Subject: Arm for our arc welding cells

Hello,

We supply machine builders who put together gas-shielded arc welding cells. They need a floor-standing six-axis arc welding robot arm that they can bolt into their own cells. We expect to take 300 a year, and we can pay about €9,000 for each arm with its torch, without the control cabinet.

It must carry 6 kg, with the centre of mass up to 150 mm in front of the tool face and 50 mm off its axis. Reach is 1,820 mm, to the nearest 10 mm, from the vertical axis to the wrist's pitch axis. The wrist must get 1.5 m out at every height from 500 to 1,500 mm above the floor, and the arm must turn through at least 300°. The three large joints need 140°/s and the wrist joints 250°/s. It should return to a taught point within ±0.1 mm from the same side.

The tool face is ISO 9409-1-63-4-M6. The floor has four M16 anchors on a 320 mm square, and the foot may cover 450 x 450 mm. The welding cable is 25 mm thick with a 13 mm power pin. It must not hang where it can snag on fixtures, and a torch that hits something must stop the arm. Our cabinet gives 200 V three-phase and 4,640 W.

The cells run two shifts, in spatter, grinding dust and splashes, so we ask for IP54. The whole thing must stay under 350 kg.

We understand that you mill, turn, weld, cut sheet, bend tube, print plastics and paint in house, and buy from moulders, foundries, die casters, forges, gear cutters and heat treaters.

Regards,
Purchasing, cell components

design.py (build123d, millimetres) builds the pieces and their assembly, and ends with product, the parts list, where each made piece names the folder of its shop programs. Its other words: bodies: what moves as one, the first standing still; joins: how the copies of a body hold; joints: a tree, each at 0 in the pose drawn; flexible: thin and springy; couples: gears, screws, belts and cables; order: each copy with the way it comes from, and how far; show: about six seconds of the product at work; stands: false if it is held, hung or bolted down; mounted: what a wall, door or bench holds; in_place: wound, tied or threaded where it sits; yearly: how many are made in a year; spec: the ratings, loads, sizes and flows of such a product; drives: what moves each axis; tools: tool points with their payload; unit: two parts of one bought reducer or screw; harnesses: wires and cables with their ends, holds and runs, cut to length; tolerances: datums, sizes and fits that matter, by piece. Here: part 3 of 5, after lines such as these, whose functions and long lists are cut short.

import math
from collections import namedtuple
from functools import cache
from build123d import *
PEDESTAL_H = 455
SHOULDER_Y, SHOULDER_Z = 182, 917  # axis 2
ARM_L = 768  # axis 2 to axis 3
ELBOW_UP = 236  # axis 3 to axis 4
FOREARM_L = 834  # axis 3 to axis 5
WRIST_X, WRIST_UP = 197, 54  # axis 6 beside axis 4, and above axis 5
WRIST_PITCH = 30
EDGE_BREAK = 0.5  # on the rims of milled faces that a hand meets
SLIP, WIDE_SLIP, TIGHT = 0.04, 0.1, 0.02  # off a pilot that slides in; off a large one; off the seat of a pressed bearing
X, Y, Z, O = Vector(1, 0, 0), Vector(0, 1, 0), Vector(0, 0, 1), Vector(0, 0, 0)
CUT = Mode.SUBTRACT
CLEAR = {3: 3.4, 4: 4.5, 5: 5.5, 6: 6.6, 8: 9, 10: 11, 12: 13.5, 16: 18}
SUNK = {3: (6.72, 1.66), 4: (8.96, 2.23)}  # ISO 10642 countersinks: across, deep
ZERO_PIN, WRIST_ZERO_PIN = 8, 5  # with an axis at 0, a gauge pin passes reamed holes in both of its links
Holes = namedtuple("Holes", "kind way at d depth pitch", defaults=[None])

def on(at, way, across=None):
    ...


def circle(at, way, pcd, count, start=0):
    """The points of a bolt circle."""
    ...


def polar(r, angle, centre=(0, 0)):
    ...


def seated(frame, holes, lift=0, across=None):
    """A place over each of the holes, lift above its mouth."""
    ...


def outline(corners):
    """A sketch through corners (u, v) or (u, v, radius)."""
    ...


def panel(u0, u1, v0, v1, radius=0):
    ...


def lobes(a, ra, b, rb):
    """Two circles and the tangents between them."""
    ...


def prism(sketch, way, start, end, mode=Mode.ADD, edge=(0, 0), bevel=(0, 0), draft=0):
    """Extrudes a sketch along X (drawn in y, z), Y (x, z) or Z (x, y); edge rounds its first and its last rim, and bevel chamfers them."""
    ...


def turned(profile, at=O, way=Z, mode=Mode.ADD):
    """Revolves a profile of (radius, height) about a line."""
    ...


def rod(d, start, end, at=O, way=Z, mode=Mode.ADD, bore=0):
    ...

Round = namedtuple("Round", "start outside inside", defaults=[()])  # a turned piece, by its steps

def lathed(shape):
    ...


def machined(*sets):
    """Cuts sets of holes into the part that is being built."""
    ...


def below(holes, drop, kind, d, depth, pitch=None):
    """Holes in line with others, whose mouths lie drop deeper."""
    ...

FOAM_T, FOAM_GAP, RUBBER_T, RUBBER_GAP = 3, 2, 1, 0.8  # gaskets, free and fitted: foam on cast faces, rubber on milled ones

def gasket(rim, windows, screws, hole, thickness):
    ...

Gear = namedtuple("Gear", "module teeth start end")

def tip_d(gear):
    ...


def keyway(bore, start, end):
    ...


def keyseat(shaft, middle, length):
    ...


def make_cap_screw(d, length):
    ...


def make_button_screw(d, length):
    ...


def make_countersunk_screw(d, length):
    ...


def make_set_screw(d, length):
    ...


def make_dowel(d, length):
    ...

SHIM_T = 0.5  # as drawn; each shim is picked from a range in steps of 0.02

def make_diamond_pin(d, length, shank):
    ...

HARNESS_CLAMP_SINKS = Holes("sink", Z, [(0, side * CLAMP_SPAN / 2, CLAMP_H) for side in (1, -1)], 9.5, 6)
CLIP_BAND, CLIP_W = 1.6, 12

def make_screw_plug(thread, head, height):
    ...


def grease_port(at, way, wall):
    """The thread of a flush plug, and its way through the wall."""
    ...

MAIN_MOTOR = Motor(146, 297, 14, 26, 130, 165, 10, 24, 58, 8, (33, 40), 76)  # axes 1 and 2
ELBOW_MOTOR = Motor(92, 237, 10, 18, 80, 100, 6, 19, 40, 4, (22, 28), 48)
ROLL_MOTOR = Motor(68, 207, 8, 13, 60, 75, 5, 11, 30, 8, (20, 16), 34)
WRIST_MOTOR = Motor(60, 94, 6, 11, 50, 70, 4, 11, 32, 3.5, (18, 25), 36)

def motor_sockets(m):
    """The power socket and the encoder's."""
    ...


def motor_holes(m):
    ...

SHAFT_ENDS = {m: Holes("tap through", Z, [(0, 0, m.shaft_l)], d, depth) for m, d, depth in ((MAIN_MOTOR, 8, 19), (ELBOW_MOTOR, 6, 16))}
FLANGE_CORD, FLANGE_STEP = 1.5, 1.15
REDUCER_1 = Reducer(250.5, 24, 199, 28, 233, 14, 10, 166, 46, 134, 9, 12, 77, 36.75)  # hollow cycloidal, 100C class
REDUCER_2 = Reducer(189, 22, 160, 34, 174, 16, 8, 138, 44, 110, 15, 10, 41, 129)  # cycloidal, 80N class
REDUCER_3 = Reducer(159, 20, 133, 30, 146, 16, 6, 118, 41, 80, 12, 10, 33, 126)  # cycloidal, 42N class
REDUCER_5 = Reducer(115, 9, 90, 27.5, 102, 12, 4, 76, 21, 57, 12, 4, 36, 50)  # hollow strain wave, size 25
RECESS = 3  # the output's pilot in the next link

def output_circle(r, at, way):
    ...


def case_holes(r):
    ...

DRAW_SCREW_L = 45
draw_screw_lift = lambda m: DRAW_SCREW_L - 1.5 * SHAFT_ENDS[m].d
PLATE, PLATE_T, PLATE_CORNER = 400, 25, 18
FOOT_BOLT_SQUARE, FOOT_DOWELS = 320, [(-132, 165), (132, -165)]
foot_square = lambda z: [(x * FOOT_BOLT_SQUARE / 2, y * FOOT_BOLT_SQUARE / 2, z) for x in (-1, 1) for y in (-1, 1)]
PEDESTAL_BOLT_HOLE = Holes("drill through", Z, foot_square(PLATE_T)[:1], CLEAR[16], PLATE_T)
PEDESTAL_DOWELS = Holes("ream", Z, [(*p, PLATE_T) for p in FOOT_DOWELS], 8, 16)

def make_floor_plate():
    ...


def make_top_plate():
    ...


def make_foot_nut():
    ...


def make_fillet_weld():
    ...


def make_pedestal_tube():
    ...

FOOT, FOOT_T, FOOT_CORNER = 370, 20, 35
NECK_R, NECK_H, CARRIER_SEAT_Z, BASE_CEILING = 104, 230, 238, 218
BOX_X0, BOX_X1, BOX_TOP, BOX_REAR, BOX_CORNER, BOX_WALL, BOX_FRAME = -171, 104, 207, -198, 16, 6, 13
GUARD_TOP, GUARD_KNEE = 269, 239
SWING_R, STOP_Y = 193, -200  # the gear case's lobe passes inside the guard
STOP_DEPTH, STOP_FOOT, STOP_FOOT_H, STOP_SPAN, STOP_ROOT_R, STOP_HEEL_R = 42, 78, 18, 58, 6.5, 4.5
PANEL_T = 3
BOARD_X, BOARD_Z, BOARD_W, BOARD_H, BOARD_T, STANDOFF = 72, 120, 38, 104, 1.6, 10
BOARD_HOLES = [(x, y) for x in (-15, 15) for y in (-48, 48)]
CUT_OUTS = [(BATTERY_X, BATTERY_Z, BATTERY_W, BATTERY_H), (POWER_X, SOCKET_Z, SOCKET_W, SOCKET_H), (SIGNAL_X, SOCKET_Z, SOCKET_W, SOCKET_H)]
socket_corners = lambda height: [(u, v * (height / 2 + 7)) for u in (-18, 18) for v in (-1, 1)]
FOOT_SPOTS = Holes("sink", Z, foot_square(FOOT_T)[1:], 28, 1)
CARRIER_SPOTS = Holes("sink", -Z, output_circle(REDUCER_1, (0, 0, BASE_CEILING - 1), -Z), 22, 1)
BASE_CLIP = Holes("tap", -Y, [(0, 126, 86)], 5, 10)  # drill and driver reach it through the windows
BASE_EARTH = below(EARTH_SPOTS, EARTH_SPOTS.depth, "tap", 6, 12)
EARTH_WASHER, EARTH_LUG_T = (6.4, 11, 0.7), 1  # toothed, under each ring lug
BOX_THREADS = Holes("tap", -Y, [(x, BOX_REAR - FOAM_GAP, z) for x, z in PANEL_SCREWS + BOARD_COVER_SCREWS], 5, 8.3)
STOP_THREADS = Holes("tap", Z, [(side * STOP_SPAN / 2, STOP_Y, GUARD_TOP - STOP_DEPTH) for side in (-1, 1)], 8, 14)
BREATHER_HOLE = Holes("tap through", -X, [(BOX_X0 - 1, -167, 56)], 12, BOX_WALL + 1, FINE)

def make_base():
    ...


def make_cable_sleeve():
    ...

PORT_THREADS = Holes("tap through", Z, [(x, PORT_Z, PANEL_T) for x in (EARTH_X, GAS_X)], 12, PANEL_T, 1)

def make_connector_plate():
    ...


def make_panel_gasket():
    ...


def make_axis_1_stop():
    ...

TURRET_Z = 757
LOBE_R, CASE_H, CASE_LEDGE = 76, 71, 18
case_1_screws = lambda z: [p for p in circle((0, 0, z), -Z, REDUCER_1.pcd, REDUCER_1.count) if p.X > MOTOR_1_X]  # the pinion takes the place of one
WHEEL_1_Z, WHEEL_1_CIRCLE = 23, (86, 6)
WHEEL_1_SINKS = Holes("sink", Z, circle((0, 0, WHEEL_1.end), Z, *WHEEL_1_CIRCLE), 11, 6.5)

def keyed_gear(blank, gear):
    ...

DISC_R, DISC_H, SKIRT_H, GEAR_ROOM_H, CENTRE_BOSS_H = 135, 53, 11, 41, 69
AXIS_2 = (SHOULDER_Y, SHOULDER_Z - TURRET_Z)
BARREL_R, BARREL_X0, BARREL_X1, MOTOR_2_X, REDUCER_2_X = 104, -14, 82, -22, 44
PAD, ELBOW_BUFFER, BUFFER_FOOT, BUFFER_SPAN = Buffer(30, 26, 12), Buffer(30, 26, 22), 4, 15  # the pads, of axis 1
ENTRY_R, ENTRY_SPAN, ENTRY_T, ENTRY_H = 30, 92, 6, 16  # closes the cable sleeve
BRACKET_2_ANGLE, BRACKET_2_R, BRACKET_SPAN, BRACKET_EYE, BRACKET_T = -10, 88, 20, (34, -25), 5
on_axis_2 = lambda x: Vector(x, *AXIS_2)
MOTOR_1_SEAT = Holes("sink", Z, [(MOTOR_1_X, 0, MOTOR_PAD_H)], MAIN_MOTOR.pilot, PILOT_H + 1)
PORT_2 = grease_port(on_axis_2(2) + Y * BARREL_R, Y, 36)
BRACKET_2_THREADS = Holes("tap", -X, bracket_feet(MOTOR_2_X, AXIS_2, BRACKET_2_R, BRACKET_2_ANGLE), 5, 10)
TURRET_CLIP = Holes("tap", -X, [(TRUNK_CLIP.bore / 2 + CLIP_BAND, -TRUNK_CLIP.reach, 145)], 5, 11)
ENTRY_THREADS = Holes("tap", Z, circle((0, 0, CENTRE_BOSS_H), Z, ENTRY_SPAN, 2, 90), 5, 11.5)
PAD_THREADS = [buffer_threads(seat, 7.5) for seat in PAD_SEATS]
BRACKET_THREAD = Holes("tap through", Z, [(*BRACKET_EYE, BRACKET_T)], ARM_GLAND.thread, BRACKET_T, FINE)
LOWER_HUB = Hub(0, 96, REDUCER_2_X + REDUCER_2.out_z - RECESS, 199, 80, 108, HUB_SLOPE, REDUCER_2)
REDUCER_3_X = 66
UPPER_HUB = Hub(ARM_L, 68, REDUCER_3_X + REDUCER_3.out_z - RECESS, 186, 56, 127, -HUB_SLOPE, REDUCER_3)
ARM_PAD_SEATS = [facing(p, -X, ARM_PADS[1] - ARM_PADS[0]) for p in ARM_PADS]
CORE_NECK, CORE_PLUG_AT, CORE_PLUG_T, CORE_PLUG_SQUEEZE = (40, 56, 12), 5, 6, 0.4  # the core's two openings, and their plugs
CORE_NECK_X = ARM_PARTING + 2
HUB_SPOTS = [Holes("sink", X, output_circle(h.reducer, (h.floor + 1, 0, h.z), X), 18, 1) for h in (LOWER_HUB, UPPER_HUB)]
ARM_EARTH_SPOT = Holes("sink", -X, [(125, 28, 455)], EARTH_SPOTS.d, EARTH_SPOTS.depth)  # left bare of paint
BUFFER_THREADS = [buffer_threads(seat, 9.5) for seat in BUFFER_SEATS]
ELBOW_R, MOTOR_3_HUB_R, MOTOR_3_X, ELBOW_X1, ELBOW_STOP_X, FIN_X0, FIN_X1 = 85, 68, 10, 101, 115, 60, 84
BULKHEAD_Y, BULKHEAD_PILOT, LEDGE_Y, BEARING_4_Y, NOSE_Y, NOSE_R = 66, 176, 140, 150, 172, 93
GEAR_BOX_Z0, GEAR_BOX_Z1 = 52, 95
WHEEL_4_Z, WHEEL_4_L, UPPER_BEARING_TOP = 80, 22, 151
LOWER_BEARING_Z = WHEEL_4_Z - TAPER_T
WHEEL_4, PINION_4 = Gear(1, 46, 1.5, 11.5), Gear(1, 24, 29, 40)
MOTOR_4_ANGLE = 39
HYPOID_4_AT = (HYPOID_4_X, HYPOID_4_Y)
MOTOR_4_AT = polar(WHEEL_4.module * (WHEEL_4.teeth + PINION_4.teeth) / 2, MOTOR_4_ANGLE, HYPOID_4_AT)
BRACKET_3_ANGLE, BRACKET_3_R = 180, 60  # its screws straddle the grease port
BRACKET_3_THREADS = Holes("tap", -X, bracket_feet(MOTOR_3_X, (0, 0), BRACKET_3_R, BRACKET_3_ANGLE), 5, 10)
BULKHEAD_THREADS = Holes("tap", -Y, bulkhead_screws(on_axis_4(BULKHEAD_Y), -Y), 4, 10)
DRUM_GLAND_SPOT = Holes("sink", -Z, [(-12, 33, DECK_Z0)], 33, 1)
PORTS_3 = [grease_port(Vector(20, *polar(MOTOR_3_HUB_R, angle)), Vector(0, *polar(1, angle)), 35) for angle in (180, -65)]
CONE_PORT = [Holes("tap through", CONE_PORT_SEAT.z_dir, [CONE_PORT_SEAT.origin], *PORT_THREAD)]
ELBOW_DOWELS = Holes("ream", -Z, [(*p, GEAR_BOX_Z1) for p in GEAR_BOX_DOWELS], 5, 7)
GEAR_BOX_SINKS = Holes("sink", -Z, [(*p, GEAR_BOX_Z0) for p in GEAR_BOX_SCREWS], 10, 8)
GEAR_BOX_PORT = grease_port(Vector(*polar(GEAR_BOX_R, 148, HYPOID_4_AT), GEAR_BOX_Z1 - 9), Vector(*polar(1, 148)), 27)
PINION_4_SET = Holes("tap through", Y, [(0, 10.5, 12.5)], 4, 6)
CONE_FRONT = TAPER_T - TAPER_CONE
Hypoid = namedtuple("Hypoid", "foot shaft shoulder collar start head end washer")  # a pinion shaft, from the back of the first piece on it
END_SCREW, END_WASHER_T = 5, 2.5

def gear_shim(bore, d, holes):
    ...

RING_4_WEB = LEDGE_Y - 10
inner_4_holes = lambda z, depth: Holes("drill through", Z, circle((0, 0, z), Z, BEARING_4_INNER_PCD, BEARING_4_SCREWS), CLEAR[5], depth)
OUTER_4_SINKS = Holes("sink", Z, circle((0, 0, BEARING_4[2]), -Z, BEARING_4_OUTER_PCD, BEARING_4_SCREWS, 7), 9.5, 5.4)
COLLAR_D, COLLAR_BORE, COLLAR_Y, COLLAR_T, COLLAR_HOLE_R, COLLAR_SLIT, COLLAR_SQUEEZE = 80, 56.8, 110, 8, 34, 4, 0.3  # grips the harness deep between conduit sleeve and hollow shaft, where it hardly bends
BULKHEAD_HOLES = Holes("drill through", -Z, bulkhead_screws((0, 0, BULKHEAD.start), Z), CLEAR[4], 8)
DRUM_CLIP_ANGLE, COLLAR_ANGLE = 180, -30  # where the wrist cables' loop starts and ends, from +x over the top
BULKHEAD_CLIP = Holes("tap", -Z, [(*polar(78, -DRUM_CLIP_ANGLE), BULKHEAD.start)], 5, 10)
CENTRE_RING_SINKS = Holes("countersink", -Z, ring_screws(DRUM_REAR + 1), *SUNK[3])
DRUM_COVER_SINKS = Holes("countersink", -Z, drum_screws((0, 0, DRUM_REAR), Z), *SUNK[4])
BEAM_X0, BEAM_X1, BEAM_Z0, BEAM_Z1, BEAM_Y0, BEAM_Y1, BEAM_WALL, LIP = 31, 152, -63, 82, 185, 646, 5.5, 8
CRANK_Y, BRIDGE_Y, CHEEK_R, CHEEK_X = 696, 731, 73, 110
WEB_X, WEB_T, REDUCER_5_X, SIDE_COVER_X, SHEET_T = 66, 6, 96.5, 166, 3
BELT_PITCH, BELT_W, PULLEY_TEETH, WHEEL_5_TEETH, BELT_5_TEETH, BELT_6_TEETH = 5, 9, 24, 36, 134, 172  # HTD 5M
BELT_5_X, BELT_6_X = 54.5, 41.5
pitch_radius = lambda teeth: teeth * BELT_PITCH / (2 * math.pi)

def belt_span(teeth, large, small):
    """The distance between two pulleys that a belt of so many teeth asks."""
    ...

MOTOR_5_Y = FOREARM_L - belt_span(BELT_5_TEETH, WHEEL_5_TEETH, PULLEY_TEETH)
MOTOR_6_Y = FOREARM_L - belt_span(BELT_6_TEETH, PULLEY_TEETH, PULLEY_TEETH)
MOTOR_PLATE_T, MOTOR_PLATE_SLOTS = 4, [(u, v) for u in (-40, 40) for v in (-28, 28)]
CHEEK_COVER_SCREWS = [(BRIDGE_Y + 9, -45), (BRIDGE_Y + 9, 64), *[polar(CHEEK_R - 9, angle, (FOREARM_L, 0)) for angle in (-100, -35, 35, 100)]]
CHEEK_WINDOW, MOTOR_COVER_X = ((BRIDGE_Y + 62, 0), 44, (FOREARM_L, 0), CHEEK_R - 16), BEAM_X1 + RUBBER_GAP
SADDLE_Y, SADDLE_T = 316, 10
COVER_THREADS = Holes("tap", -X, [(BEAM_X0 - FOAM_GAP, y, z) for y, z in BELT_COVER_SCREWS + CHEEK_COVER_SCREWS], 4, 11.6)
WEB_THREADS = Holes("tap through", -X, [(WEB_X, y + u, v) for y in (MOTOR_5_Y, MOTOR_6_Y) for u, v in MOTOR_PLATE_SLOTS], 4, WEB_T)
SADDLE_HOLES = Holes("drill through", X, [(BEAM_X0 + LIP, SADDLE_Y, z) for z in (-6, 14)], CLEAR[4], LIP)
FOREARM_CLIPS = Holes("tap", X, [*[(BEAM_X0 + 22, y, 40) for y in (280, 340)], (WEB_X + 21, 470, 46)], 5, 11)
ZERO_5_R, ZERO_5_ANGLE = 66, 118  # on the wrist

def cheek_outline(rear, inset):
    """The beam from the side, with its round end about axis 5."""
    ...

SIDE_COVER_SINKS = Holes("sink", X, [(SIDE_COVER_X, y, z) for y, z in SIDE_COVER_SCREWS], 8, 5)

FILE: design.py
def make_cheek_cover_gasket():
    return gasket(cheek_outline(BRIDGE_Y, 2), [lobes(*CHEEK_WINDOW)], CHEEK_COVER_SCREWS, 2 * COVER_THREADS.d, FOAM_T)


def make_hole_plug(d, hole):
    r = hole / 2
    with BuildPart() as cap:
        turned([(0, -1), (d / 2, -1), (d / 2, 0), (r - 0.1, 0), (r - 0.1, SHEET_T), (r + 0.4, SHEET_T + 0.1), (r - 0.4, SHEET_T + 3), (r - 1.2, SHEET_T + 3), (r - 1.2, 0.4), (0, 0.4)])
    return cap.part


SADDLE_OUTLINE = [(BEAM_X0, -27), (BEAM_X0, 48), (BEAM_X0 - 4, 48), (9, 14, 20), (12, -14, 14), (BEAM_X0 - 4, -27)]
SADDLE_THREADS = below(SADDLE_HOLES, LIP, "tap", 4, 10)


def make_conduit_saddle():
    with BuildPart() as saddle:  # keeps the welding conduit off the beam
        prism(outline(SADDLE_OUTLINE), Y, SADDLE_Y - SADDLE_T / 2, SADDLE_Y + SADDLE_T / 2)
        machined(SADDLE_THREADS)
    return saddle.part


MOTOR_PLATE_THREADS = Holes("tap through", Z, circle((0, 0, MOTOR_PLATE_T), Z, WRIST_MOTOR.pcd, 4, 45), 4, MOTOR_PLATE_T)


@cache
def make_motor_plate():
    with BuildPart() as plate:  # slides to tension the belt
        with BuildSketch():
            RectangleRounded(98, 70, 4)
            Circle(WRIST_MOTOR.pilot / 2 + 0.15, mode=CUT)
            with Locations(*MOTOR_PLATE_SLOTS):
                SlotOverall(9, CLEAR[4], mode=CUT)
        extrude(amount=MOTOR_PLATE_T)
        machined(MOTOR_PLATE_THREADS)
    return plate.part


BELT_LAND, BELT_BACK, BELT_TOOTH = 0.57, 1.17, [(-1.5, 0), (-1.2, 1), (-0.6, 1.8), (0.6, 1.8), (1.2, 1), (1.5, 0)]
GROOVE_W, GROOVE_DEPTH = 3.4, 2.2


def grooved(teeth, start, end):
    """Cuts the round grooves of a 5M pulley, with one on +x."""
    r = pitch_radius(teeth) - BELT_LAND
    groove = lobes((r - GROOVE_DEPTH + GROOVE_W / 2, 0), GROOVE_W / 2, (r + 2, 0), GROOVE_W / 2).face()
    extrude([Pos(0, 0, start) * Rot(0, 0, 360 * k / teeth) * groove for k in range(teeth)], amount=end - start, dir=Z, mode=CUT)


PULLEY_SET = Holes("tap through", X, [(pitch_radius(PULLEY_TEETH), 0, 0)], 4, 13)


@cache
def make_pulley():
    d = 2 * (pitch_radius(PULLEY_TEETH) - BELT_LAND)
    with BuildPart() as pulley:
        rod(d, -5, 5)
        grooved(PULLEY_TEETH, -5, 5)
        for start in (-6, 5):
            rod(d + 5, start, start + 1)
        rod(WRIST_MOTOR.shaft, -6, 6, mode=CUT)
        keyway(WRIST_MOTOR.shaft, -6, 6)
        machined(PULLEY_SET)
    return pulley.part


def make_belt(teeth, large, small):
    """Round the large pulley at the origin and the small one on +x."""
    r1, r2, span = pitch_radius(large), pitch_radius(small), belt_span(teeth, large, small)
    lean = math.asin((r1 - r2) / span)
    wrap, run = r1 * (math.pi / 2 + lean), span * math.cos(lean)

    def point(s, depth):
        side, s = (1, s) if 0 <= s <= teeth * BELT_PITCH / 2 else (-1, -s % (teeth * BELT_PITCH))
        if s < wrap + run:
            turn, along = math.pi - min(s, wrap) / r1, max(s - wrap, 0)
            return (r1 - depth) * math.cos(turn) + along * math.cos(lean), side * ((r1 - depth) * math.sin(turn) - along * math.sin(lean))
        turn = math.pi / 2 - lean - (s - wrap - run) / r2
        return span + (r2 - depth) * math.cos(turn), side * (r2 - depth) * math.sin(turn)

    with BuildPart() as belt:
        with BuildSketch():
            add(lobes((0, 0), r1 + BELT_BACK, (span, 0), r2 + BELT_BACK))
            add(outline([point(k * BELT_PITCH + u, BELT_LAND - 0.04 + depth) for k in range(teeth) for u, depth in BELT_TOOTH]), mode=CUT)
        extrude(amount=BELT_W / 2, both=True)
    return belt.part


# Round pieces on axis 5 are drawn with z along it, from axis 4
WAVE_END_X, WAVE_CIRCLE = 63, (35.5, 6)
PULLEY_SEAT_D = 24 - TIGHT  # for a bearing 6901, whose outer ring turns under the pull of belt 6
WHEEL_5_BLANK = Round(BELT_5_X - 6, [(2 * (pitch_radius(WHEEL_5_TEETH) - BELT_LAND), WAVE_END_X + 3)], [(21, WAVE_END_X - 6), (PULLEY_SEAT_D, WAVE_END_X), (42, WAVE_END_X + 3)])
WHEEL_5_SINKS = Holes("sink", -Z, circle((0, 0, WHEEL_5_BLANK.start), Z, *WAVE_CIRCLE), 6, 3.5)
WHEEL_5_HOLES = [WHEEL_5_SINKS, below(WHEEL_5_SINKS, 3.5, "drill through", CLEAR[3], 11)]
WAVE_THREADS = Holes("tap through", -Z, circle((0, 0, WAVE_END_X), Z, *WAVE_CIRCLE), 3, 5.6)
EAR_X0, EAR_SEAM, EAR_FLOOR, EAR_X1 = REDUCER_5_X + REDUCER_5.out_z - RECESS, 126, 136, 156
GEAR_6_X, GEAR_6_L, WRIST_BEARING = 131, 12, (12, 28, 8)
WRIST_BEARING_X = GEAR_6_X + GEAR_6_L
# The shaft of axis 6 floats between two shoulders, and traps a bearing at each: one in the pulley, and a shim behind the wrist bearing
SHAFT_6_FLOAT, SHAFT_6_END_ROOM, SHIM_6 = 0.2, 1, (20, WRIST_BEARING[1] - WIDE_SLIP)
SHAFT_6 = Round(BELT_6_X - 6, [(WRIST_MOTOR.shaft - 0.01, BELT_6_X + 6), (12, WAVE_END_X), (15, GEAR_6_X), (12, WRIST_BEARING_X + WRIST_BEARING[2])])
SHAFT_6_LAND = (EAR_SEAM - 11, EAR_SEAM + 3)  # under the lip of the seal: hardened, and plunge-ground to Ra 0.4
SHAFT_6_KEYS = [(11, BELT_6_X, 10), (12, GEAR_6_X + GEAR_6_L / 2, 10)]


def make_wave_generator():
    end = REDUCER_5_X + REDUCER_5.out_z - 1
    with BuildPart() as shaft:
        lathed(Round(WAVE_END_X, [(42 - SLIP, WAVE_END_X + 6.1), (50, WAVE_END_X + 13.5), (REDUCER_5.bore - 0.6, end)], [(29, end)]))
        machined(WAVE_THREADS)
    return shaft.part


def make_axis_5_pulley():
    with BuildPart() as pulley:
        lathed(WHEEL_5_BLANK)
        grooved(WHEEL_5_TEETH, WHEEL_5_BLANK.start, BELT_5_X + 6)
        machined(*WHEEL_5_HOLES)
    return pulley.part


def make_axis_6_shaft():
    with BuildPart() as shaft:
        lathed(SHAFT_6)
        for key in SHAFT_6_KEYS:
            keyseat(*key)
    return shaft.part


# ---------------------------------------------------------------- wrist: origin where axes 4 and 5 cross, y along axis 6
EAR_R, CROWN_Y, CROWN_R, HEAD_R, HEAD_REAR, HEAD_FRONT, FLANGE_Y, FLANGE_D = 50, 17, 60, 65, 32, 84, 99, 122
GEAR_6, HYPOID_6_RATIO, HYPOID_6_Z = Gear(1, 55, 8, 16), 40, 27
GEAR_6_ANGLE = math.degrees(math.asin(HYPOID_6_Z / (GEAR_6.module * GEAR_6.teeth)))
HYPOID_6_AT = polar(GEAR_6.module * GEAR_6.teeth, GEAR_6_ANGLE)
GEAR_6_BLANK = Round(0, [(18, GEAR_6.start), (tip_d(GEAR_6), GEAR_6.end)], [(12, GEAR_6_L), (46, GEAR_6.end)])  # dished, to reach over the bearing retainer
NIP = 0.1  # the bearing stands proud of the body, so that the clamp ring grips it
BODY_FRONT = HEAD_FRONT - NIP
BEARING_6, RING_6_BACK = (70, 100, 13), 66  # crossed roller bearing
HYPOID_6_KEY, CLAMP_CIRCLE, FLANGE_CIRCLE = (12, 6.5, 10), (114, 8, 22.5), (60, 8, 22.5)
# The hypoid pinion runs in a matched pair of angular contact bearings, back to back in one bore of the body: their load centres lie 19.5 apart,
# and the mesh 13 beyond. The end screw preloads the inner rings; a retainer clamps the outer ones on the shim that sets the mesh
HYPOID_6_X, SPACER_6 = GEAR_6_X - GEAR_6_L, (12.1, 18, 2.5)
PAIR_6_X, PAIR_6_L = GEAR_6_X + SPACER_6[2], 2 * WRIST_BEARING[2]
HYPOID_6_SHAFT = Hypoid(0.5, WRIST_BEARING[0], PAIR_6_X + PAIR_6_L - HYPOID_6_X, 15, 38, 16, 52, 16)
RETAINER_X, RETAINER_NIP = GEAR_6_X + 0.5, 0.3  # its rim stays off the floor with the thinnest shim
RETAINER = Round(RETAINER_X, [(44, EAR_FLOOR - RETAINER_NIP)], [(23, PAIR_6_X), (WRIST_BEARING[1] + WIDE_SLIP, EAR_FLOOR - RETAINER_NIP)])
RETAINER_CIRCLE = (36, 4, 45)
RETAINER_SINKS = Holes("countersink", -Z, circle((0, 0, RETAINER_X), Z, *RETAINER_CIRCLE), *SUNK[3])
RETAINER_HOLES = [below(RETAINER_SINKS, 0, "drill through", CLEAR[3], EAR_FLOOR - RETAINER_X), RETAINER_SINKS]
SPINDLE_SEAL, FLANGE_SEAL, ZERO_6_R = (60, 75, 6), (80, 90, 4), 56
EAR_SCREWS, EAR_DOWELS = [(14, -41), (-30, -31), (-36, 42), (-16, 90), (20, 103), (50, -18)], [(-39, 20), (66, 94)]
FRONT_SCREWS = [(78, z) for z in (3, 53, 103)]  # under the head, so they come from the plate's side
HEAD_PAD, HEAD_PAD_H, HEAD_PADS = (-14, 14, -8, 8, 3), 3, [(WRIST_X - 11, WRIST_UP + side * 48) for side in (1, -1)]  # for a guide of the welding cable
on_axis_6 = lambda y: Vector(WRIST_X, y, WRIST_UP)

WRIST_PLATE_SINKS = Holes("sink", X, output_circle(REDUCER_5, (EAR_SEAM, 0, 0), X), 8, 4.5)
HUB_ROOM = Holes("sink", X, [(EAR_SEAM, *HYPOID_6_AT)], 20, EAR_SEAM - HYPOID_6_X + END_WASHER_T + 0.5)
FRONT_SINKS = Holes("sink", -X, [(EAR_X0, *p) for p in FRONT_SCREWS], 8, 4.5)
WRIST_ZERO = Holes("ream through", X, [(EAR_SEAM, *polar(ZERO_5_R, ZERO_5_ANGLE))], WRIST_ZERO_PIN, EAR_SEAM - EAR_X0)
WRIST_SEAL_SEAT = Holes("seat", X, [(EAR_SEAM, 0, 0)], 26, 7)  # keeps the wrist's grease off the belts
WRIST_DOWELS = Holes("ream", X, [(EAR_SEAM, *p) for p in EAR_DOWELS], 5, 7)
WRIST_PILOT = Holes("seat", -X, [(EAR_X0, 0, 0)], REDUCER_5.out, RECESS)
WRIST_PLATE_HOLES = [
    WRIST_PLATE_SINKS, below(WRIST_PLATE_SINKS, 4.5, "drill through", CLEAR[4], 4), WRIST_SEAL_SEAT, below(WRIST_SEAL_SEAT, 7, "drill through", 20, 1.5),
    HUB_ROOM, WRIST_ZERO, Holes("tap through", X, [(EAR_SEAM, *p) for p in EAR_SCREWS], 5, EAR_SEAM - EAR_X0), WRIST_DOWELS,
    WRIST_PILOT, FRONT_SINKS, below(FRONT_SINKS, FRONT_SINKS.depth, "drill through", CLEAR[4], EAR_SEAM - EAR_X0 - FRONT_SINKS.depth)]
GEAR_6_ROOMS = Holes("seat", -X, [(EAR_SEAM, 0, 0), (EAR_SEAM, *HYPOID_6_AT)], 60, EAR_FLOOR - EAR_SEAM)
SHAFT_6_SEAT = Holes("seat", -X, [(EAR_FLOOR, 0, 0)], WRIST_BEARING[1], WRIST_BEARING_X + WRIST_BEARING[2] + SHAFT_6_END_ROOM - EAR_FLOOR)
PAIR_6_SEAT = Holes("seat", -X, [(EAR_FLOOR, *HYPOID_6_AT)], WRIST_BEARING[1], PAIR_6_X + PAIR_6_L + SHIM_T - EAR_FLOOR)
BODY_DOWELS = Holes("ream", -X, WRIST_DOWELS.at, 5.02, 7)
# Grease goes from the port in the ear through the pocket into the mesh of the spur gears, on to the ring gear, and out under the head
GREASE_WAYS = [Holes("seat", -X, [(EAR_SEAM, 12, 34)], 26, GEAR_6_ROOMS.depth), Holes("drill through", -X, [(EAR_FLOOR, HYPOID_6_AT[0], HYPOID_6_Z + 26)], 6, 17)]
SPINDLE_SEAL_SEAT = Holes("seat", -Y, [on_axis_6(HEAD_REAR)], SPINDLE_SEAL[1], SPINDLE_SEAL[2] - 1)
EAR_SINKS = Holes("sink", X, [(EAR_X1, *p) for p in EAR_SCREWS], 10, 10)
BEARING_6_SEAT = Holes("seat", Y, [on_axis_6(BODY_FRONT)], BEARING_6[1], BEARING_6[2] - NIP)
CLAMP_THREADS = Holes("tap", Y, circle(on_axis_6(BODY_FRONT), Y, *CLAMP_CIRCLE), 4, 9.5)
WRIST_PORTS = [grease_port((EAR_X1, 10, 72), X, EAR_X1 - EAR_FLOOR), grease_port(on_axis_6(52) - Z * (HEAD_R - 1), -Z, 18)]
WRIST_HOLES = [
    GEAR_6_ROOMS, *GREASE_WAYS, SHAFT_6_SEAT, PAIR_6_SEAT, below(PAIR_6_SEAT, PAIR_6_SEAT.depth, "sink", 17.5, 17), Holes("tap", -X, circle(PAIR_6_SEAT.at[0], X, *RETAINER_CIRCLE), 3, 8.5),
    Holes("drill through", -X, WRIST_ZERO.at, WRIST_ZERO_PIN + 1, EAR_X1 - EAR_SEAM), BODY_DOWELS, below(FRONT_SINKS, EAR_SEAM - EAR_X0, "tap", 4, 10.5),
    Holes("tap", -Y, [(x + u, HEAD_REAR - HEAD_PAD_H, z) for x, z in HEAD_PADS for u in (-7, 7)], 4, 6),
    EAR_SINKS, below(EAR_SINKS, EAR_X1 - EAR_SEAM, "drill through", CLEAR[5], EAR_X1 - EAR_SEAM - 10)._replace(way=-X),
    BEARING_6_SEAT, below(BEARING_6_SEAT, BEARING_6_SEAT.depth, "seat", 95.5, 32), below(BEARING_6_SEAT, 0, "sink", BEARING_6[1] + 4, FLANGE_STEP - NIP),
    SPINDLE_SEAL_SEAT, below(SPINDLE_SEAL_SEAT, SPINDLE_SEAL_SEAT.depth, "sink", 68, 2.5), CLAMP_THREADS]


def ear_outline():
    with BuildSketch() as sketch:
        add(lobes((0, 0), EAR_R, (CROWN_Y, WRIST_UP), CROWN_R))
        add(outline([polar(EAR_R, -58), (BODY_FRONT, -6, 12), (BODY_FRONT, WRIST_UP + CROWN_R, 6), (CROWN_Y, WRIST_UP + CROWN_R)]))
    return sketch.sketch

def make_wrist_plate():
    with BuildPart() as plate:
        prism(ear_outline(), X, EAR_X0, EAR_SEAM, bevel=(EDGE_BREAK, EDGE_BREAK))
        machined(*WRIST_PLATE_HOLES)
    return plate.part


def wrist_casting(broken=0):
    with BuildPart() as body:
        turned([(0, HEAD_REAR), (HEAD_R - 2, HEAD_REAR, 8), (HEAD_R, BODY_FRONT), (0, BODY_FRONT)], on_axis_6(0), Y)
        if broken:
            chamfer(body.edges().sort_by(Axis.Y)[-1], broken)
        prism(ear_outline(), X, EAR_SEAM, EAR_X1, bevel=(broken, 0))
        prism(outline([(EAR_X1 - 2, HEAD_REAR + 2), (WRIST_X, HEAD_REAR + 2), (WRIST_X, BODY_FRONT), (EAR_X1 - 2, BODY_FRONT)]), Z, WRIST_UP - 55, WRIST_UP + 54)
        for at in HEAD_PADS:
            prism(Pos(*at) * panel(*HEAD_PAD), Y, HEAD_REAR - HEAD_PAD_H, HEAD_REAR + 6)
        prism(outline([(-22, 40, 6), (12, 40, 6), (34, 64, 6), (56, 66, 6), (54, 94, 6), (0, 88, 10), (-22, 62, 10)]), X, EAR_SEAM, EAR_FLOOR + 2, CUT, edge=(0, 3))  # grease pocket
    return body.part


def make_wrist_body():
    with BuildPart() as body:
        add(wrist_casting(EDGE_BREAK))
        machined(*WRIST_HOLES, *WRIST_PORTS[0], *WRIST_PORTS[1])
    return body.part


@cache
def make_axis_6_gear():
    return keyed_gear(GEAR_6_BLANK, GEAR_6)


def make_bearing_retainer():
    with BuildPart() as retainer:
        lathed(RETAINER)
        machined(*RETAINER_HOLES)
    return retainer.part


# Round pieces on axis 6 are drawn with z along it.
SPINDLE_BORE = 50
SPINDLE = Round(HEAD_REAR, [(60 - SLIP, RING_6_BACK), (94, RING_6_BACK + 4), (77, HEAD_FRONT - BEARING_6[2]), (BEARING_6[0], HEAD_FRONT - 0.2)], [(SPINDLE_BORE, HEAD_FRONT - 0.2)])
SPINDLE_SINKS = Holes("countersink", Z, circle((0, 0, RING_6_BACK + 4), Z, 85, 8), *SUNK[3])
SPINDLE_HOLES = [below(SPINDLE_SINKS, 0, "drill through", CLEAR[3], 4), SPINDLE_SINKS, Holes("tap", Z, circle((0, 0, HEAD_FRONT - 0.2), Z, *FLANGE_CIRCLE), 4, 8)]
RING_6_THREADS = below(SPINDLE_SINKS, 4 + SHIM_T, "tap through", 3, 6.3)
CLAMP_RING_T = 4
CLAMP_SINKS = Holes("countersink", Z, circle((0, 0, HEAD_FRONT + CLAMP_RING_T), Z, *CLAMP_CIRCLE), *SUNK[4])
CLAMP_RING_HOLES = [below(CLAMP_SINKS, 0, "drill through", CLEAR[4], 4), CLAMP_SINKS, Holes("ream through", Z, [(ZERO_6_R, 0, HEAD_FRONT + CLAMP_RING_T)], WRIST_ZERO_PIN, CLAMP_RING_T)]
FLANGE_SEAL_SEAT = Holes("seat", Z, [(0, 0, HEAD_FRONT + CLAMP_RING_T)], FLANGE_SEAL[1], CLAMP_RING_T + 0.5)
# Tool face to ISO 9409-1-63-4-M6: circle 63, outside 80 h8, recess 40 H7, pin 6 H7. The collar behind it takes the gauge pin
TOOL_PCD, TOOL_RECESS, TOOL_D, TOOL_COLLAR_Y = 63, 40, 80, HEAD_FRONT + 8
TOOL_FLANGE = Round(HEAD_FRONT - 4, [(SPINDLE_BORE - SLIP, HEAD_FRONT), (FLANGE_SEAL[0], HEAD_FRONT + 5), (FLANGE_D, TOOL_COLLAR_Y), (TOOL_D, FLANGE_Y)], [(TOOL_RECESS, FLANGE_Y)])
FLANGE_SINKS = Holes("sink", Z, circle((0, 0, FLANGE_Y), Z, *FLANGE_CIRCLE), 8, 5)
TOOL_THREADS = Holes("tap", Z, circle((0, 0, FLANGE_Y), Z, TOOL_PCD, 4, 45), 6, 10)
TOOL_PIN = Holes("ream", Z, [(0, -TOOL_PCD / 2, FLANGE_Y)], 6, 7)
TOOL_FLANGE_HOLES = [FLANGE_SINKS, below(FLANGE_SINKS, 5, "drill through", CLEAR[4], 10), TOOL_THREADS, TOOL_PIN, Holes("ream through", Z, [(ZERO_6_R, 0, TOOL_COLLAR_Y)], WRIST_ZERO_PIN, TOOL_COLLAR_Y - HEAD_FRONT - 5)]


def make_tool_spindle():
    with BuildPart() as spindle:
        lathed(SPINDLE)
        machined(*SPINDLE_HOLES)
    return spindle.part


def make_axis_6_gear_shim():
    return gear_shim(SPINDLE_SEAL[0], SPINDLE.outside[1][0], SPINDLE_HOLES[0])


def make_clamp_ring():
    with BuildPart() as ring:
        rod(2 * HEAD_R - 1, HEAD_FRONT, HEAD_FRONT + CLAMP_RING_T)
        machined(FLANGE_SEAL_SEAT, *CLAMP_RING_HOLES)
    return ring.part


def make_tool_flange():
    with BuildPart() as flange:
        lathed(TOOL_FLANGE)
        machined(*TOOL_FLANGE_HOLES)
    return flange.part


# ---------------------------------------------------------------- torch, bought: z along its body, -y up
TORCH_YAW, MOUNT_D, MOUNT_H, MOUNT_BOSS_D, MOUNT_PILOT_Z = 15, 88, 28, 56, FLANGE_Y - 4
SENSOR_Z, NECK_Z, BEND_Z, BEND_R, BEND_ANGLE, BEND_ROLL = 38, 160, 196, 75, 32, 114
NECK_D, NECK_END_L, NOZZLE_D, NOZZLE_L, STICK_OUT, GAS_BORE = 20, 72, 25, 66, 16, 6
KNEE_Z, KNEE_IN_TORCH = FLANGE_Y + 21, 17  # where the torch's line leaves axis 6
TORCH_IN_MOUNT = Pos(0, 0, KNEE_Z) * Rot(0, TORCH_YAW, 0) * Pos(0, 0, -KNEE_IN_TORCH)
NOZZLE_IN_NECK = Rot(0, 0, BEND_ROLL) * Pos(BEND_R, 0, BEND_Z) * Rot(0, BEND_ANGLE, 0) * Pos(-BEND_R, 0, NECK_END_L)
MOUNT_SINKS = Holes("sink", Z, circle((0, 0, FLANGE_Y + MOUNT_H + 20), Z, TOOL_PCD, 4, 45), 11, 36)
TIP_SOCKET = Holes("tap through", Plane(NOZZLE_IN_NECK).z_dir, [(NOZZLE_IN_NECK * Pos(0, 0, 38)).position], 6, 10)
# The welding set's coaxial cable is pushed in along axis 6. Its power pin enters a brass block that lies buried in the insulating mount,
# and is clamped by a set screw from the mount's side; gas and liner pass through its bore
POWER_BLOCK_D, POWER_MOUTH, POWER_SHROUD = 20, FLANGE_Y - 15, 2
POWER_PIN_BORE = Holes("seat", -Z, [(0, 0, POWER_MOUTH)], 13, 30)
POWER_CLAMP = Holes("tap through", Y, [(0, 14, FLANGE_Y + 8)], 6, 9)
# The sensor plugs on without being turned: a spigot centres it, a dowel sets its roll, and two set screws lock it. The neck has a flat for both
SPIGOT_D, SPIGOT_Z, LIVE_PIN_D, LIVE_PIN_Z = 24, SENSOR_Z - 12, 12, KNEE_IN_TORCH + 1
SENSOR_DOWEL = Holes("drill", Z, [(20, 0, SENSOR_Z)], 4, 7)
SPIGOT_DIMPLES = [Holes("sink", Y * side, [(0, side * SPIGOT_D / 2, SENSOR_Z - 6)], 6.2, 1.5) for side in (1, -1)]
SHANK_D, SHANK_Z, SHANK_FLAT, SHANK_FLAT_L = 16, NECK_Z - 26, 6.5, 12
NECK_LOCK = Holes("tap through", X, [(22, 0, SHANK_Z + SHANK_FLAT_L / 2)], 6, 16)
# The lead of the sensor's contact has a channel of its own, walled off from all that is live
LEAD_POCKET = Holes("sink", Z, [(-20, 0, SENSOR_Z)], 10, 18)
LEAD_CHANNEL, LEAD_D = Holes("drill through", -Z, [(-16, 0, MOUNT_PILOT_Z)], 5.5, 36), 3.6


def in_mount(holes):
    """Holes that are given along the torch, as the mount has them."""
    frame = Plane(TORCH_IN_MOUNT)
    return holes._replace(way=frame.from_local_coords(holes.way) - frame.origin, at=[frame.from_local_coords(p) for p in holes.at])


SENSOR_LOCKS = [in_mount(below(dimple, (SPIGOT_D - MOUNT_BOSS_D) / 2, "tap through", 6, 17)) for dimple in SPIGOT_DIMPLES]


def power_block_blank():
    with BuildPart() as blank:
        rod(POWER_BLOCK_D, POWER_MOUTH, KNEE_Z + 20)
        split(bisect_by=Plane(TORCH_IN_MOUNT).offset(SPIGOT_Z - 0.5), keep=Keep.BOTTOM)
        rod(2 * POWER_CLAMP.d, -POWER_CLAMP.depth, 0, POWER_CLAMP.at[0], Y)
    return blank.part


def make_torch_power_block():
    live = in_mount(Holes("drill", Z, [(0, 0, SPIGOT_Z)], LIVE_PIN_D, SPIGOT_Z - LIVE_PIN_Z + 0.5))  # its contact band and O-ring
    with BuildPart() as block:
        add(power_block_blank())
        machined(POWER_PIN_BORE, below(POWER_PIN_BORE, POWER_PIN_BORE.depth, "drill through", GAS_BORE, 9), POWER_CLAMP, live)
    return block.part


def make_torch_mount():
    socket = in_mount(Holes("seat", Z, [(0, 0, SENSOR_Z)], SPIGOT_D + SLIP, SENSOR_Z - SPIGOT_Z + 0.5))
    with BuildPart() as mount:
        turned([(0, MOUNT_PILOT_Z), (TOOL_RECESS / 2 - SLIP / 2, MOUNT_PILOT_Z, 0.5), (TOOL_RECESS / 2 - SLIP / 2, FLANGE_Y), (MOUNT_D / 2 - 3, FLANGE_Y), (MOUNT_D / 2, FLANGE_Y + 12), (MOUNT_D / 2, FLANGE_Y + MOUNT_H, 3), (0, FLANGE_Y + MOUNT_H)])
        rod(MOUNT_BOSS_D, -24, 0, socket.at[0], socket.way)
        rod(POWER_BLOCK_D + 2 * POWER_SHROUD, POWER_MOUTH - POWER_SHROUD, MOUNT_PILOT_Z, bore=POWER_BLOCK_D - 2 * POWER_SHROUD)
        add(power_block_blank(), mode=CUT)
        rod(CLEAR[POWER_CLAMP.d], 0, MOUNT_D / 2, POWER_CLAMP.at[0], Y, CUT)  # way for the key
        machined(MOUNT_SINKS, below(MOUNT_SINKS, 36, "drill through", CLEAR[6], 12), TOOL_PIN._replace(kind="drill", way=-Z, d=6.05),
                 socket, in_mount(SENSOR_DOWEL), *SENSOR_LOCKS, in_mount(LEAD_POCKET), LEAD_CHANNEL)
    return mount.part


def make_lead_grommet():
    with BuildPart() as grommet:
        rod(LEAD_CHANNEL.d + 0.2, -8, 0, bore=LEAD_D)
        rod(LEAD_CHANNEL.d + 1.5, 0, 2, bore=LEAD_D)
    return grommet.part


def neck_shank(play):
    with BuildPart() as shank:
        rod(SHANK_D + play, SHANK_Z - 10 * play, NECK_Z)
        prism(panel(SHANK_FLAT + play / 2, SHANK_D, -SHANK_D, SHANK_D), Z, SHANK_Z - 1, SHANK_Z + SHANK_FLAT_L - 10 * play, CUT)
    return shank.part


def make_shock_sensor():
    folds = [p for z in (104, 112, 120) for p in ((24, z), (30, z + 4))]
    with BuildPart() as sensor:
        turned([(0, LIVE_PIN_Z), (LIVE_PIN_D / 2, LIVE_PIN_Z, 0.5), (LIVE_PIN_D / 2, SPIGOT_Z), (SPIGOT_D / 2, SPIGOT_Z, 0.5), (SPIGOT_D / 2, SENSOR_Z), (27, SENSOR_Z),
                (27, 52), (32, 54), (32, 66), (30, 68), (30, 102), *folds, (22, 128), (22, 146), (17, 148), (17, NECK_Z), (0, NECK_Z)])
        prism(panel(-13, 13, -42, 0, 4), Z, 62, 80, edge=(2, 2))  # switch housing
        prism(panel(-11, 11, -35, 0, 3), Z, 80, 100)
        prism(panel(-20, 12, 0, 32, 4), Z, 130, 156, edge=(2, 2))  # neck clamp
        rod(11, -27, 17, (0, 24, 143), X)
        with BuildLine() as hose:  # gas by-pass
            FilletPolyline((0, -30, 88), (0, -47, 108), (0, -45, 134), (0, -14, 141), radius=15)
        with BuildSketch(Plane(hose.line @ 0, z_dir=hose.line % 0)):
            Circle(5)
        sweep()
        prism(Pos(*LEAD_POCKET.at[0][:2]) * panel(-2.9, 2.9, -3.2, 3.2), Z, SENSOR_Z, SENSOR_Z + 6, CUT)  # socket of the contact
        add(neck_shank(SLIP), mode=CUT)
        rod(GAS_BORE, LIVE_PIN_Z, NECK_Z, mode=CUT)
        machined(NECK_LOCK, *SPIGOT_DIMPLES, SENSOR_DOWEL._replace(way=-Z, d=SENSOR_DOWEL.d + TIGHT))
    return sensor.part


def make_torch_neck():
    end, bend = Plane(NOZZLE_IN_NECK), Plane(Rot(0, 0, BEND_ROLL) * Pos(BEND_R, 0, BEND_Z))
    with BuildPart() as neck:
        add(neck_shank(0))
        rod(NECK_D, NECK_Z, BEND_Z)
        rod(GAS_BORE, SHANK_Z, BEND_Z, mode=CUT)
        with BuildSketch(Plane.XY.offset(BEND_Z)):
            Circle(NECK_D / 2)
            Circle(3, mode=CUT)
        revolve(axis=Axis(bend.origin, bend.y_dir), revolution_arc=BEND_ANGLE)
        turned([(3, -NECK_END_L), (NECK_D / 2, -NECK_END_L), (NECK_D / 2, -46), (11.5, -45), (11.5, -24), (10.5, -23), (11.5, -22), (11.5, 0), (9, 0), (9, 12), (6.5, 14), (6.5, 38), (3, 38)], end.origin, end.z_dir)
        rod(2.5, -8, 8, end.origin + end.z_dir * 22, end.x_dir, CUT)  # gas ports of the diffuser
    return neck.part


def make_gas_nozzle():
    grip = [p for z in (4, 8, 12, 16) for p in ((NOZZLE_D / 2 + 1, z), (NOZZLE_D / 2, z + 2))]
    with BuildPart() as nozzle:
        turned([(9, 0), (NOZZLE_D / 2, 0), *grip, (NOZZLE_D / 2, NOZZLE_L - 8), (9.5, NOZZLE_L), (8, NOZZLE_L), (10, NOZZLE_L - 10), (10, 14), (9, 14)])
    return nozzle.part


def make_contact_tip():
    with BuildPart() as tip:
        turned([(0, 31), (3, 31), (3, 38), (4, 38), (4, NOZZLE_L - 8), (2, NOZZLE_L - 1), (0.6, NOZZLE_L - 1), (0.6, NOZZLE_L + STICK_OUT), (0, NOZZLE_L + STICK_OUT)])
    return tip.part


# ---------------------------------------------------------------- places
TOP_PLATE, BASE, TURRET = Pos(0, 0, PEDESTAL_H - PLATE_T), Pos(0, 0, PEDESTAL_H), Pos(0, 0, TURRET_Z)
ARM = Pos(0, SHOULDER_Y, SHOULDER_Z)
ELBOW = ARM * Pos(0, 0, ARM_L)
FOREARM = ELBOW * Pos(0, 0, ELBOW_UP)
WRIST = FOREARM * Pos(0, FOREARM_L, 0) * Rot(-WRIST_PITCH, 0, 0)
AXIS_4, AXIS_5, AXIS_6 = FOREARM * on(O, Y), FOREARM * on((0, FOREARM_L, 0), X, -Y), WRIST * on(on_axis_6(0), Y)
TORCH = AXIS_6 * TORCH_IN_MOUNT
NOZZLE = TORCH * NOZZLE_IN_NECK
AT_GROMMET = seated(AXIS_6, LEAD_CHANNEL)[0]
CASE_PINS = [seated(frame, pair, -pair.depth, across=Vector(pair.at[1]) - Vector(pair.at[0])) for frame, pair in ((ELBOW, ELBOW_DOWELS), (WRIST, WRIST_DOWELS))]
FOOT_PINS = seated(TOP_PLATE, PEDESTAL_DOWELS, -PEDESTAL_DOWELS.depth, across=FOOT_DOWELS[0])
PANEL = BASE * on((0, BOX_REAR - FOAM_GAP, 0), -Y)
BOARD = PANEL * on((BOARD_X, BOARD_Z, -STANDOFF), -Z, -X)
BATTERY_BOX, POWER_SOCKET, SIGNAL_SOCKET = [PANEL * Pos(x, z, 0) for x, z, _, _ in CUT_OUTS]
EARTH_STUD, GAS_FITTING = seated(PANEL, PORT_THREADS)
STOP_1, CABLE_ENTRY = BASE * Pos(0, STOP_Y, GUARD_TOP), TURRET * Pos(0, 0, CENTRE_BOSS_H)
OVER = Rot(180, 0, 0)
AT_REDUCER_1, AT_REDUCER_2 = TURRET * on((0, 0, -CASE_LEDGE), -Z), TURRET * on(on_axis_2(REDUCER_2_X), X)
AT_REDUCER_3, AT_REDUCER_5 = ELBOW * on((REDUCER_3_X, 0, 0), X), FOREARM * on((REDUCER_5_X, FOREARM_L, 0), X)
AT_WHEEL_1 = TURRET * Pos(0, 0, WHEEL_1_Z)
MOTOR_1, MOTOR_2 = TURRET * on(MOTOR_1_SEAT.at[0], -Z), TURRET * on(on_axis_2(MOTOR_2_X), X, -Z)
MOTOR_3, MOTOR_4 = ELBOW * on((MOTOR_3_X, 0, 0), X, -Z), ELBOW * Pos(*MOTOR_4_AT, GEAR_BOX_Z0)
MOTOR_5, MOTOR_6 = [FOREARM * on((WEB_X, y, 0), -X) for y in (MOTOR_5_Y, MOTOR_6_Y)]
ON_PILOT = Pos(0, 0, FLANGE_STEP / 2)
ROTOR_4 = MOTOR_4 * Rot(0, 0, MOTOR_4_ANGLE + 180 / PINION_4.teeth)
HYPOID_4 = ELBOW * Pos(*HYPOID_4_AT, LOWER_BEARING_Z) * Rot(0, 0, MOTOR_4_ANGLE)
HYPOID_4_BEARINGS = [HYPOID_4, HYPOID_4 * Pos(0, 0, UPPER_BEARING_TOP - LOWER_BEARING_Z) * OVER]
HYPOID_6 = WRIST * on((HYPOID_6_X, *HYPOID_6_AT), X) * Rot(0, 0, 2 * GEAR_6_ANGLE - WRIST_PITCH - 180)
AT_GEARS_6 = [AXIS_5 * Pos(0, 0, WRIST_BEARING_X) * OVER, HYPOID_6]
HYPOID_6_BEARINGS = [HYPOID_6 * Pos(0, 0, HYPOID_6_SHAFT.shoulder - WRIST_BEARING[2]) * turn for turn in (OVER, Location())]
AT_RETAINER = WRIST * on((0, *HYPOID_6_AT), X)
END_WASHERS = [HYPOID_4 * Pos(0, 0, CONE_FRONT) * OVER, HYPOID_6 * OVER]
CORE_PLUGS = [ARM * on((CORE_NECK_X, 0, h.z + side * (h.scoop + CORE_PLUG_AT)), Z * side) for h, side in ((LOWER_HUB, 1), (UPPER_HUB, -1))]
AT_COLLAR = AXIS_4 * Pos(0, 0, COLLAR_Y) * Rot(0, 0, 90 - COLLAR_ANGLE)
PULLEYS = [MOTOR_5 * Pos(0, 0, WEB_X - BELT_5_X), MOTOR_6 * Pos(0, 0, WEB_X - BELT_6_X), AXIS_5 * Pos(0, 0, BELT_6_X)]
LEFT_COVERS, LEFT_GASKETS, RIGHT_GASKET = [FOREARM * on((x, 0, 0), X) for x in (BEAM_X0 - FOAM_GAP - SHEET_T, BEAM_X0 - (FOAM_GAP + FOAM_T) / 2, BEAM_X1 + (RUBBER_GAP - RUBBER_T) / 2)]
BRACKETS = [frame * on((x, *polar(r, angle, centre)), -X, (0, *polar(1, angle))) for frame, x, centre, r, angle in
            ((TURRET, MOTOR_2_X, AXIS_2, BRACKET_2_R, BRACKET_2_ANGLE), (ELBOW, MOTOR_3_X, (0, 0), BRACKET_3_R, BRACKET_3_ANGLE))]
GLANDS, ARM_CLAMPS = [seated(at, BRACKET_THREAD)[0] for at in BRACKETS], [ARM * Location(seat) for seat in ARM_PAD_SEATS]
EARTH_POINTS = seated(BASE, BASE_EARTH) + seated(ARM, ARM_EARTH_SPOT, -ARM_EARTH_SPOT.depth)
AT_DRUM_GLAND = seated(ELBOW, DRUM_GLAND_SPOT, -1)[0]
TRUNK_CLIPS = [*seated(BASE, BASE_CLIP, across=-Z), *seated(TURRET, TURRET_CLIP)]
*WRIST_CLIPS, AT_BRANCH_CLIP = seated(AXIS_4, BULKHEAD_CLIP, across=BULKHEAD_CLIP.at[0]) + seated(FOREARM, FOREARM_CLIPS, across=Z)
POWER_PLUGS, ENCODER_PLUGS = zip(*[seated(at, motor_sockets(MAIN_MOTOR)) for at in (MOTOR_1, MOTOR_2)])
MOTOR_3_PLUGS, MOTOR_4_PLUGS = seated(MOTOR_3, motor_sockets(ELBOW_MOTOR)), seated(MOTOR_4, motor_sockets(ROLL_MOTOR))
FLUSH_PLUGS = [seated(frame, port[0], -0.3)[0] for frame, ports in ((TURRET, [PORT_2]), (ELBOW, [*PORTS_3, GEAR_BOX_PORT, CONE_PORT]), (WRIST, WRIST_PORTS)) for port in ports]
through_sheet = lambda frame, points, z, way=Z: [frame * on((u, v, z), way) for u, v in points]

CAP, BUTTON, FLAT, GRUB = "ISO4762", "ISO7380", "ISO10642", "ISO4026"
SCREW_MAKERS = {CAP: make_cap_screw, BUTTON: make_button_screw, FLAT: make_countersunk_screw, GRUB: make_set_screw}
SCREWS = {
    "Foot bolt": (CAP, 16, 40, seated(BASE, FOOT_SPOTS, -1)),
    "Foot through bolt": (CAP, 16, 60, [at * OVER for at in seated(TOP_PLATE, PEDESTAL_BOLT_HOLE, -PLATE_T)]),
    "Carrier 1 screw": (CAP, 12, 40, seated(BASE, CARRIER_SPOTS, -1)),
    "Earth screw": (CAP, 6, 12, [at * Pos(0, 0, EARTH_WASHER[2] + EARTH_LUG_T) for at in EARTH_POINTS]),
    "Stop screw": (CAP, 8, 30, seated(BASE, STOP_THREADS, STOP_FOOT_H)),
    "Panel screw": (BUTTON, 5, 10, seated(BASE, BOX_THREADS, PANEL_T)),
    "Socket screw": (BUTTON, 4, 10, through_sheet(PANEL, [(x + u, z + v) for x, z, _, h in CUT_OUTS for u, v in socket_corners(h)], PANEL_T)),
    "Standoff screw": (BUTTON, 3, 6, through_sheet(BOARD, BOARD_HOLES, -STANDOFF - PANEL_T, -Z)),
    "Board screw": (BUTTON, 3, 6, through_sheet(BOARD, BOARD_HOLES, BOARD_T)),
    "Clip screw": (BUTTON, 5, 10, [at * Pos(0, 0, CLIP_BAND) for at in (*TRUNK_CLIPS, *WRIST_CLIPS, AT_BRANCH_CLIP)]),
    "Case 1 screw": (CAP, 10, 60, [TURRET * on(p, -Z) for p in case_1_screws(-CASE_LEDGE - REDUCER_1.thick)]),
    "Pad screw": (BUTTON, 5, 10, [at for threads in PAD_THREADS for at in seated(TURRET, threads, BUFFER_FOOT)]),
    "Cable entry screw": (CAP, 5, 16, seated(TURRET, ENTRY_THREADS, ENTRY_T)),
    "Wheel 1 screw, thread lock": (CAP, 6, 20, seated(AT_WHEEL_1, WHEEL_1_SINKS, -WHEEL_1_SINKS.depth)),
    "Pinion screw, thread lock": (CAP, 8, 20, seated(MOTOR_1, SHAFT_ENDS[MAIN_MOTOR], 3.5)),
    "Input 2 screw, thread lock": (CAP, 8, DRAW_SCREW_L, seated(MOTOR_2, SHAFT_ENDS[MAIN_MOTOR], draw_screw_lift(MAIN_MOTOR))),
    "Input 3 screw, thread lock": (CAP, 6, DRAW_SCREW_L, seated(MOTOR_3, SHAFT_ENDS[ELBOW_MOTOR], draw_screw_lift(ELBOW_MOTOR))),
    "Motor 1 screw": (CAP, 10, 30, seated(MOTOR_1, motor_holes(MAIN_MOTOR))),
    "Motor 2 screw": (CAP, 10, 30, seated(MOTOR_2, motor_holes(MAIN_MOTOR))),
    "Case 2 screw": (CAP, 8, 35, seated(AT_REDUCER_2, case_holes(REDUCER_2))),
    "Bracket screw": (CAP, 5, 12, seated(TURRET, BRACKET_2_THREADS, BRACKET_T) + seated(ELBOW, BRACKET_3_THREADS, BRACKET_T)),
    "Harness clamp screw": (CAP, 5, 35, [at for clamp in ARM_CLAMPS for at in seated(clamp, HARNESS_CLAMP_SINKS, -HARNESS_CLAMP_SINKS.depth)]),
    "Hub 2 screw": (CAP, 10, 35, seated(ARM, HUB_SPOTS[0], -1)),
    "Hub 3 screw": (CAP, 10, 35, seated(ARM, HUB_SPOTS[1], -1)),
    "Buffer screw": (BUTTON, 5, 12, [at for threads in BUFFER_THREADS for at in seated(ARM, threads, BUFFER_FOOT)]),
    "Case 3 screw": (CAP, 6, 30, seated(AT_REDUCER_3, case_holes(REDUCER_3))),
    "Motor 3 screw": (CAP, 6, 20, seated(MOTOR_3, motor_holes(ELBOW_MOTOR))),
    "Motor 4 screw": (CAP, 5, 16, seated(MOTOR_4, motor_holes(ROLL_MOTOR))),
    "Gear case screw": (CAP, 5, 45, seated(ELBOW, GEAR_BOX_SINKS, -GEAR_BOX_SINKS.depth)),
    "Hypoid screw, thread lock": (FLAT, END_SCREW, 12, [at * Pos(0, 0, END_WASHER_T) for at in END_WASHERS]),
    "Bearing 4 screw": (CAP, 5, 25, seated(AXIS_4 * Pos(0, 0, BEARING_4_Y), OUTER_4_SINKS, -OUTER_4_SINKS.depth)),
    "Bulkhead screw": (CAP, 4, 16, seated(ELBOW, BULKHEAD_THREADS, BULKHEAD_HOLES.depth)),
    "Drum cover screw": (FLAT, 4, 20, seated(AXIS_4, DRUM_COVER_SINKS)),
    "Centre ring screw": (FLAT, 3, 10, seated(AXIS_4, CENTRE_RING_SINKS)),
    "Forearm screw, thread lock": (CAP, 5, 55, seated(AXIS_4, inner_4_holes(RING_4_WEB, 0)._replace(way=-Z))),
    "Case 5 screw": (CAP, 4, 16, seated(AT_REDUCER_5, case_holes(REDUCER_5))),
    "Motor 5 screw": (CAP, 4, 10, seated(MOTOR_5, motor_holes(WRIST_MOTOR))),
    "Motor 6 screw": (CAP, 4, 10, seated(MOTOR_6, motor_holes(WRIST_MOTOR))),
    "Motor plate screw, thread lock": (CAP, 4, 10, seated(FOREARM, WEB_THREADS, MOTOR_PLATE_T)),
    "Pulley 5 screw, thread lock": (CAP, 3, 16, seated(AXIS_5, WHEEL_5_SINKS, -WHEEL_5_SINKS.depth)),

    "Set screw, thread lock": (GRUB, 4, 4, [*[at * on((WRIST_MOTOR.shaft / 2 + 5.5, 0, 0), X) for at in PULLEYS], *seated(ROTOR_4, PINION_4_SET, -1)]),
    "Belt cover screw, thread lock": (BUTTON, 4, 10, seated(FOREARM, COVER_THREADS, SHEET_T)),
    "Motor cover screw": (CAP, 4, 16, seated(FOREARM, SIDE_COVER_SINKS, -SIDE_COVER_SINKS.depth)),
    "Saddle screw": (CAP, 4, 16, seated(FOREARM, SADDLE_HOLES)),
    "Wrist plate screw, thread lock": (CAP, 4, 10, seated(WRIST, WRIST_PLATE_SINKS, -WRIST_PLATE_SINKS.depth)),
    "Wrist body screw": (CAP, 5, 30, seated(WRIST, EAR_SINKS, -EAR_SINKS.depth)),
    "Wrist front screw": (CAP, 4, 16, seated(WRIST, FRONT_SINKS, -FRONT_SINKS.depth)),
    "Retainer screw, thread lock": (FLAT, 3, 12, seated(AT_RETAINER, RETAINER_SINKS)),
    "Ring gear screw, thread lock": (FLAT, 3, 10, seated(AXIS_6, SPINDLE_SINKS)),
    "Clamp ring screw, thread lock": (FLAT, 4, 12, seated(AXIS_6, CLAMP_SINKS)),
    "Flange screw, thread lock": (CAP, 4, 16, seated(AXIS_6, FLANGE_SINKS, -FLANGE_SINKS.depth)),
    "Torch screw": (CAP, 6, 20, seated(AXIS_6, MOUNT_SINKS, -MOUNT_SINKS.depth)),
    "Power pin set screw": (GRUB, 6, 6, seated(AXIS_6, POWER_CLAMP, -1)),
    "Torch set screw, thread lock": (GRUB, 6, 12, [*[seated(TORCH, dimple, 12 - dimple.depth)[0] for dimple in SPIGOT_DIMPLES], TORCH * on((SHANK_FLAT + 12, *NECK_LOCK.at[0][1:]), X)]),
}


def screws(name):
    standard, d, length, places = SCREWS[name]
    return [place * SCREW_MAKERS[standard](d, length) for place in places]


if __name__ == "__main__":
    assembly = Compound(children=[
        Location() * make_floor_plate(),  # Floor plate-1
        Pos(0, 0, PLATE_T) * make_pedestal_tube(),  # Pedestal tube-1
        TOP_PLATE * make_top_plate(),  # Top plate-1
        *[at * make_fillet_weld() for at in (Pos(0, 0, PLATE_T), TOP_PLATE * Rot(180, 0, 0))],  # Fillet weld
        FOOT_PINS[0] * make_dowel(8, 30),  # Foot dowel-1
        FOOT_PINS[1] * make_diamond_pin(8, 30, PEDESTAL_DOWELS.depth),  # Foot diamond pin-1
        BASE * make_base(),  # Base-1
        BASE * Pos(foot_square(FOOT_T)[0]) * make_foot_nut(),  # Foot nut-1
        BASE * Pos(0, 0, CARRIER_SEAT_Z) * make_cable_sleeve(),  # Cable sleeve-1
        PANEL * Pos(0, 0, -(FOAM_T + FOAM_GAP) / 2) * make_panel_gasket(),  # Panel gasket-1
        STOP_1 * make_axis_1_stop(),  # Axis 1 stop-1
        seated(BASE, BREATHER_HOLE)[0] * make_screw_plug(12, 22, 5),  # Breather-1
        PANEL * make_connector_plate(),  # Connector plate-1
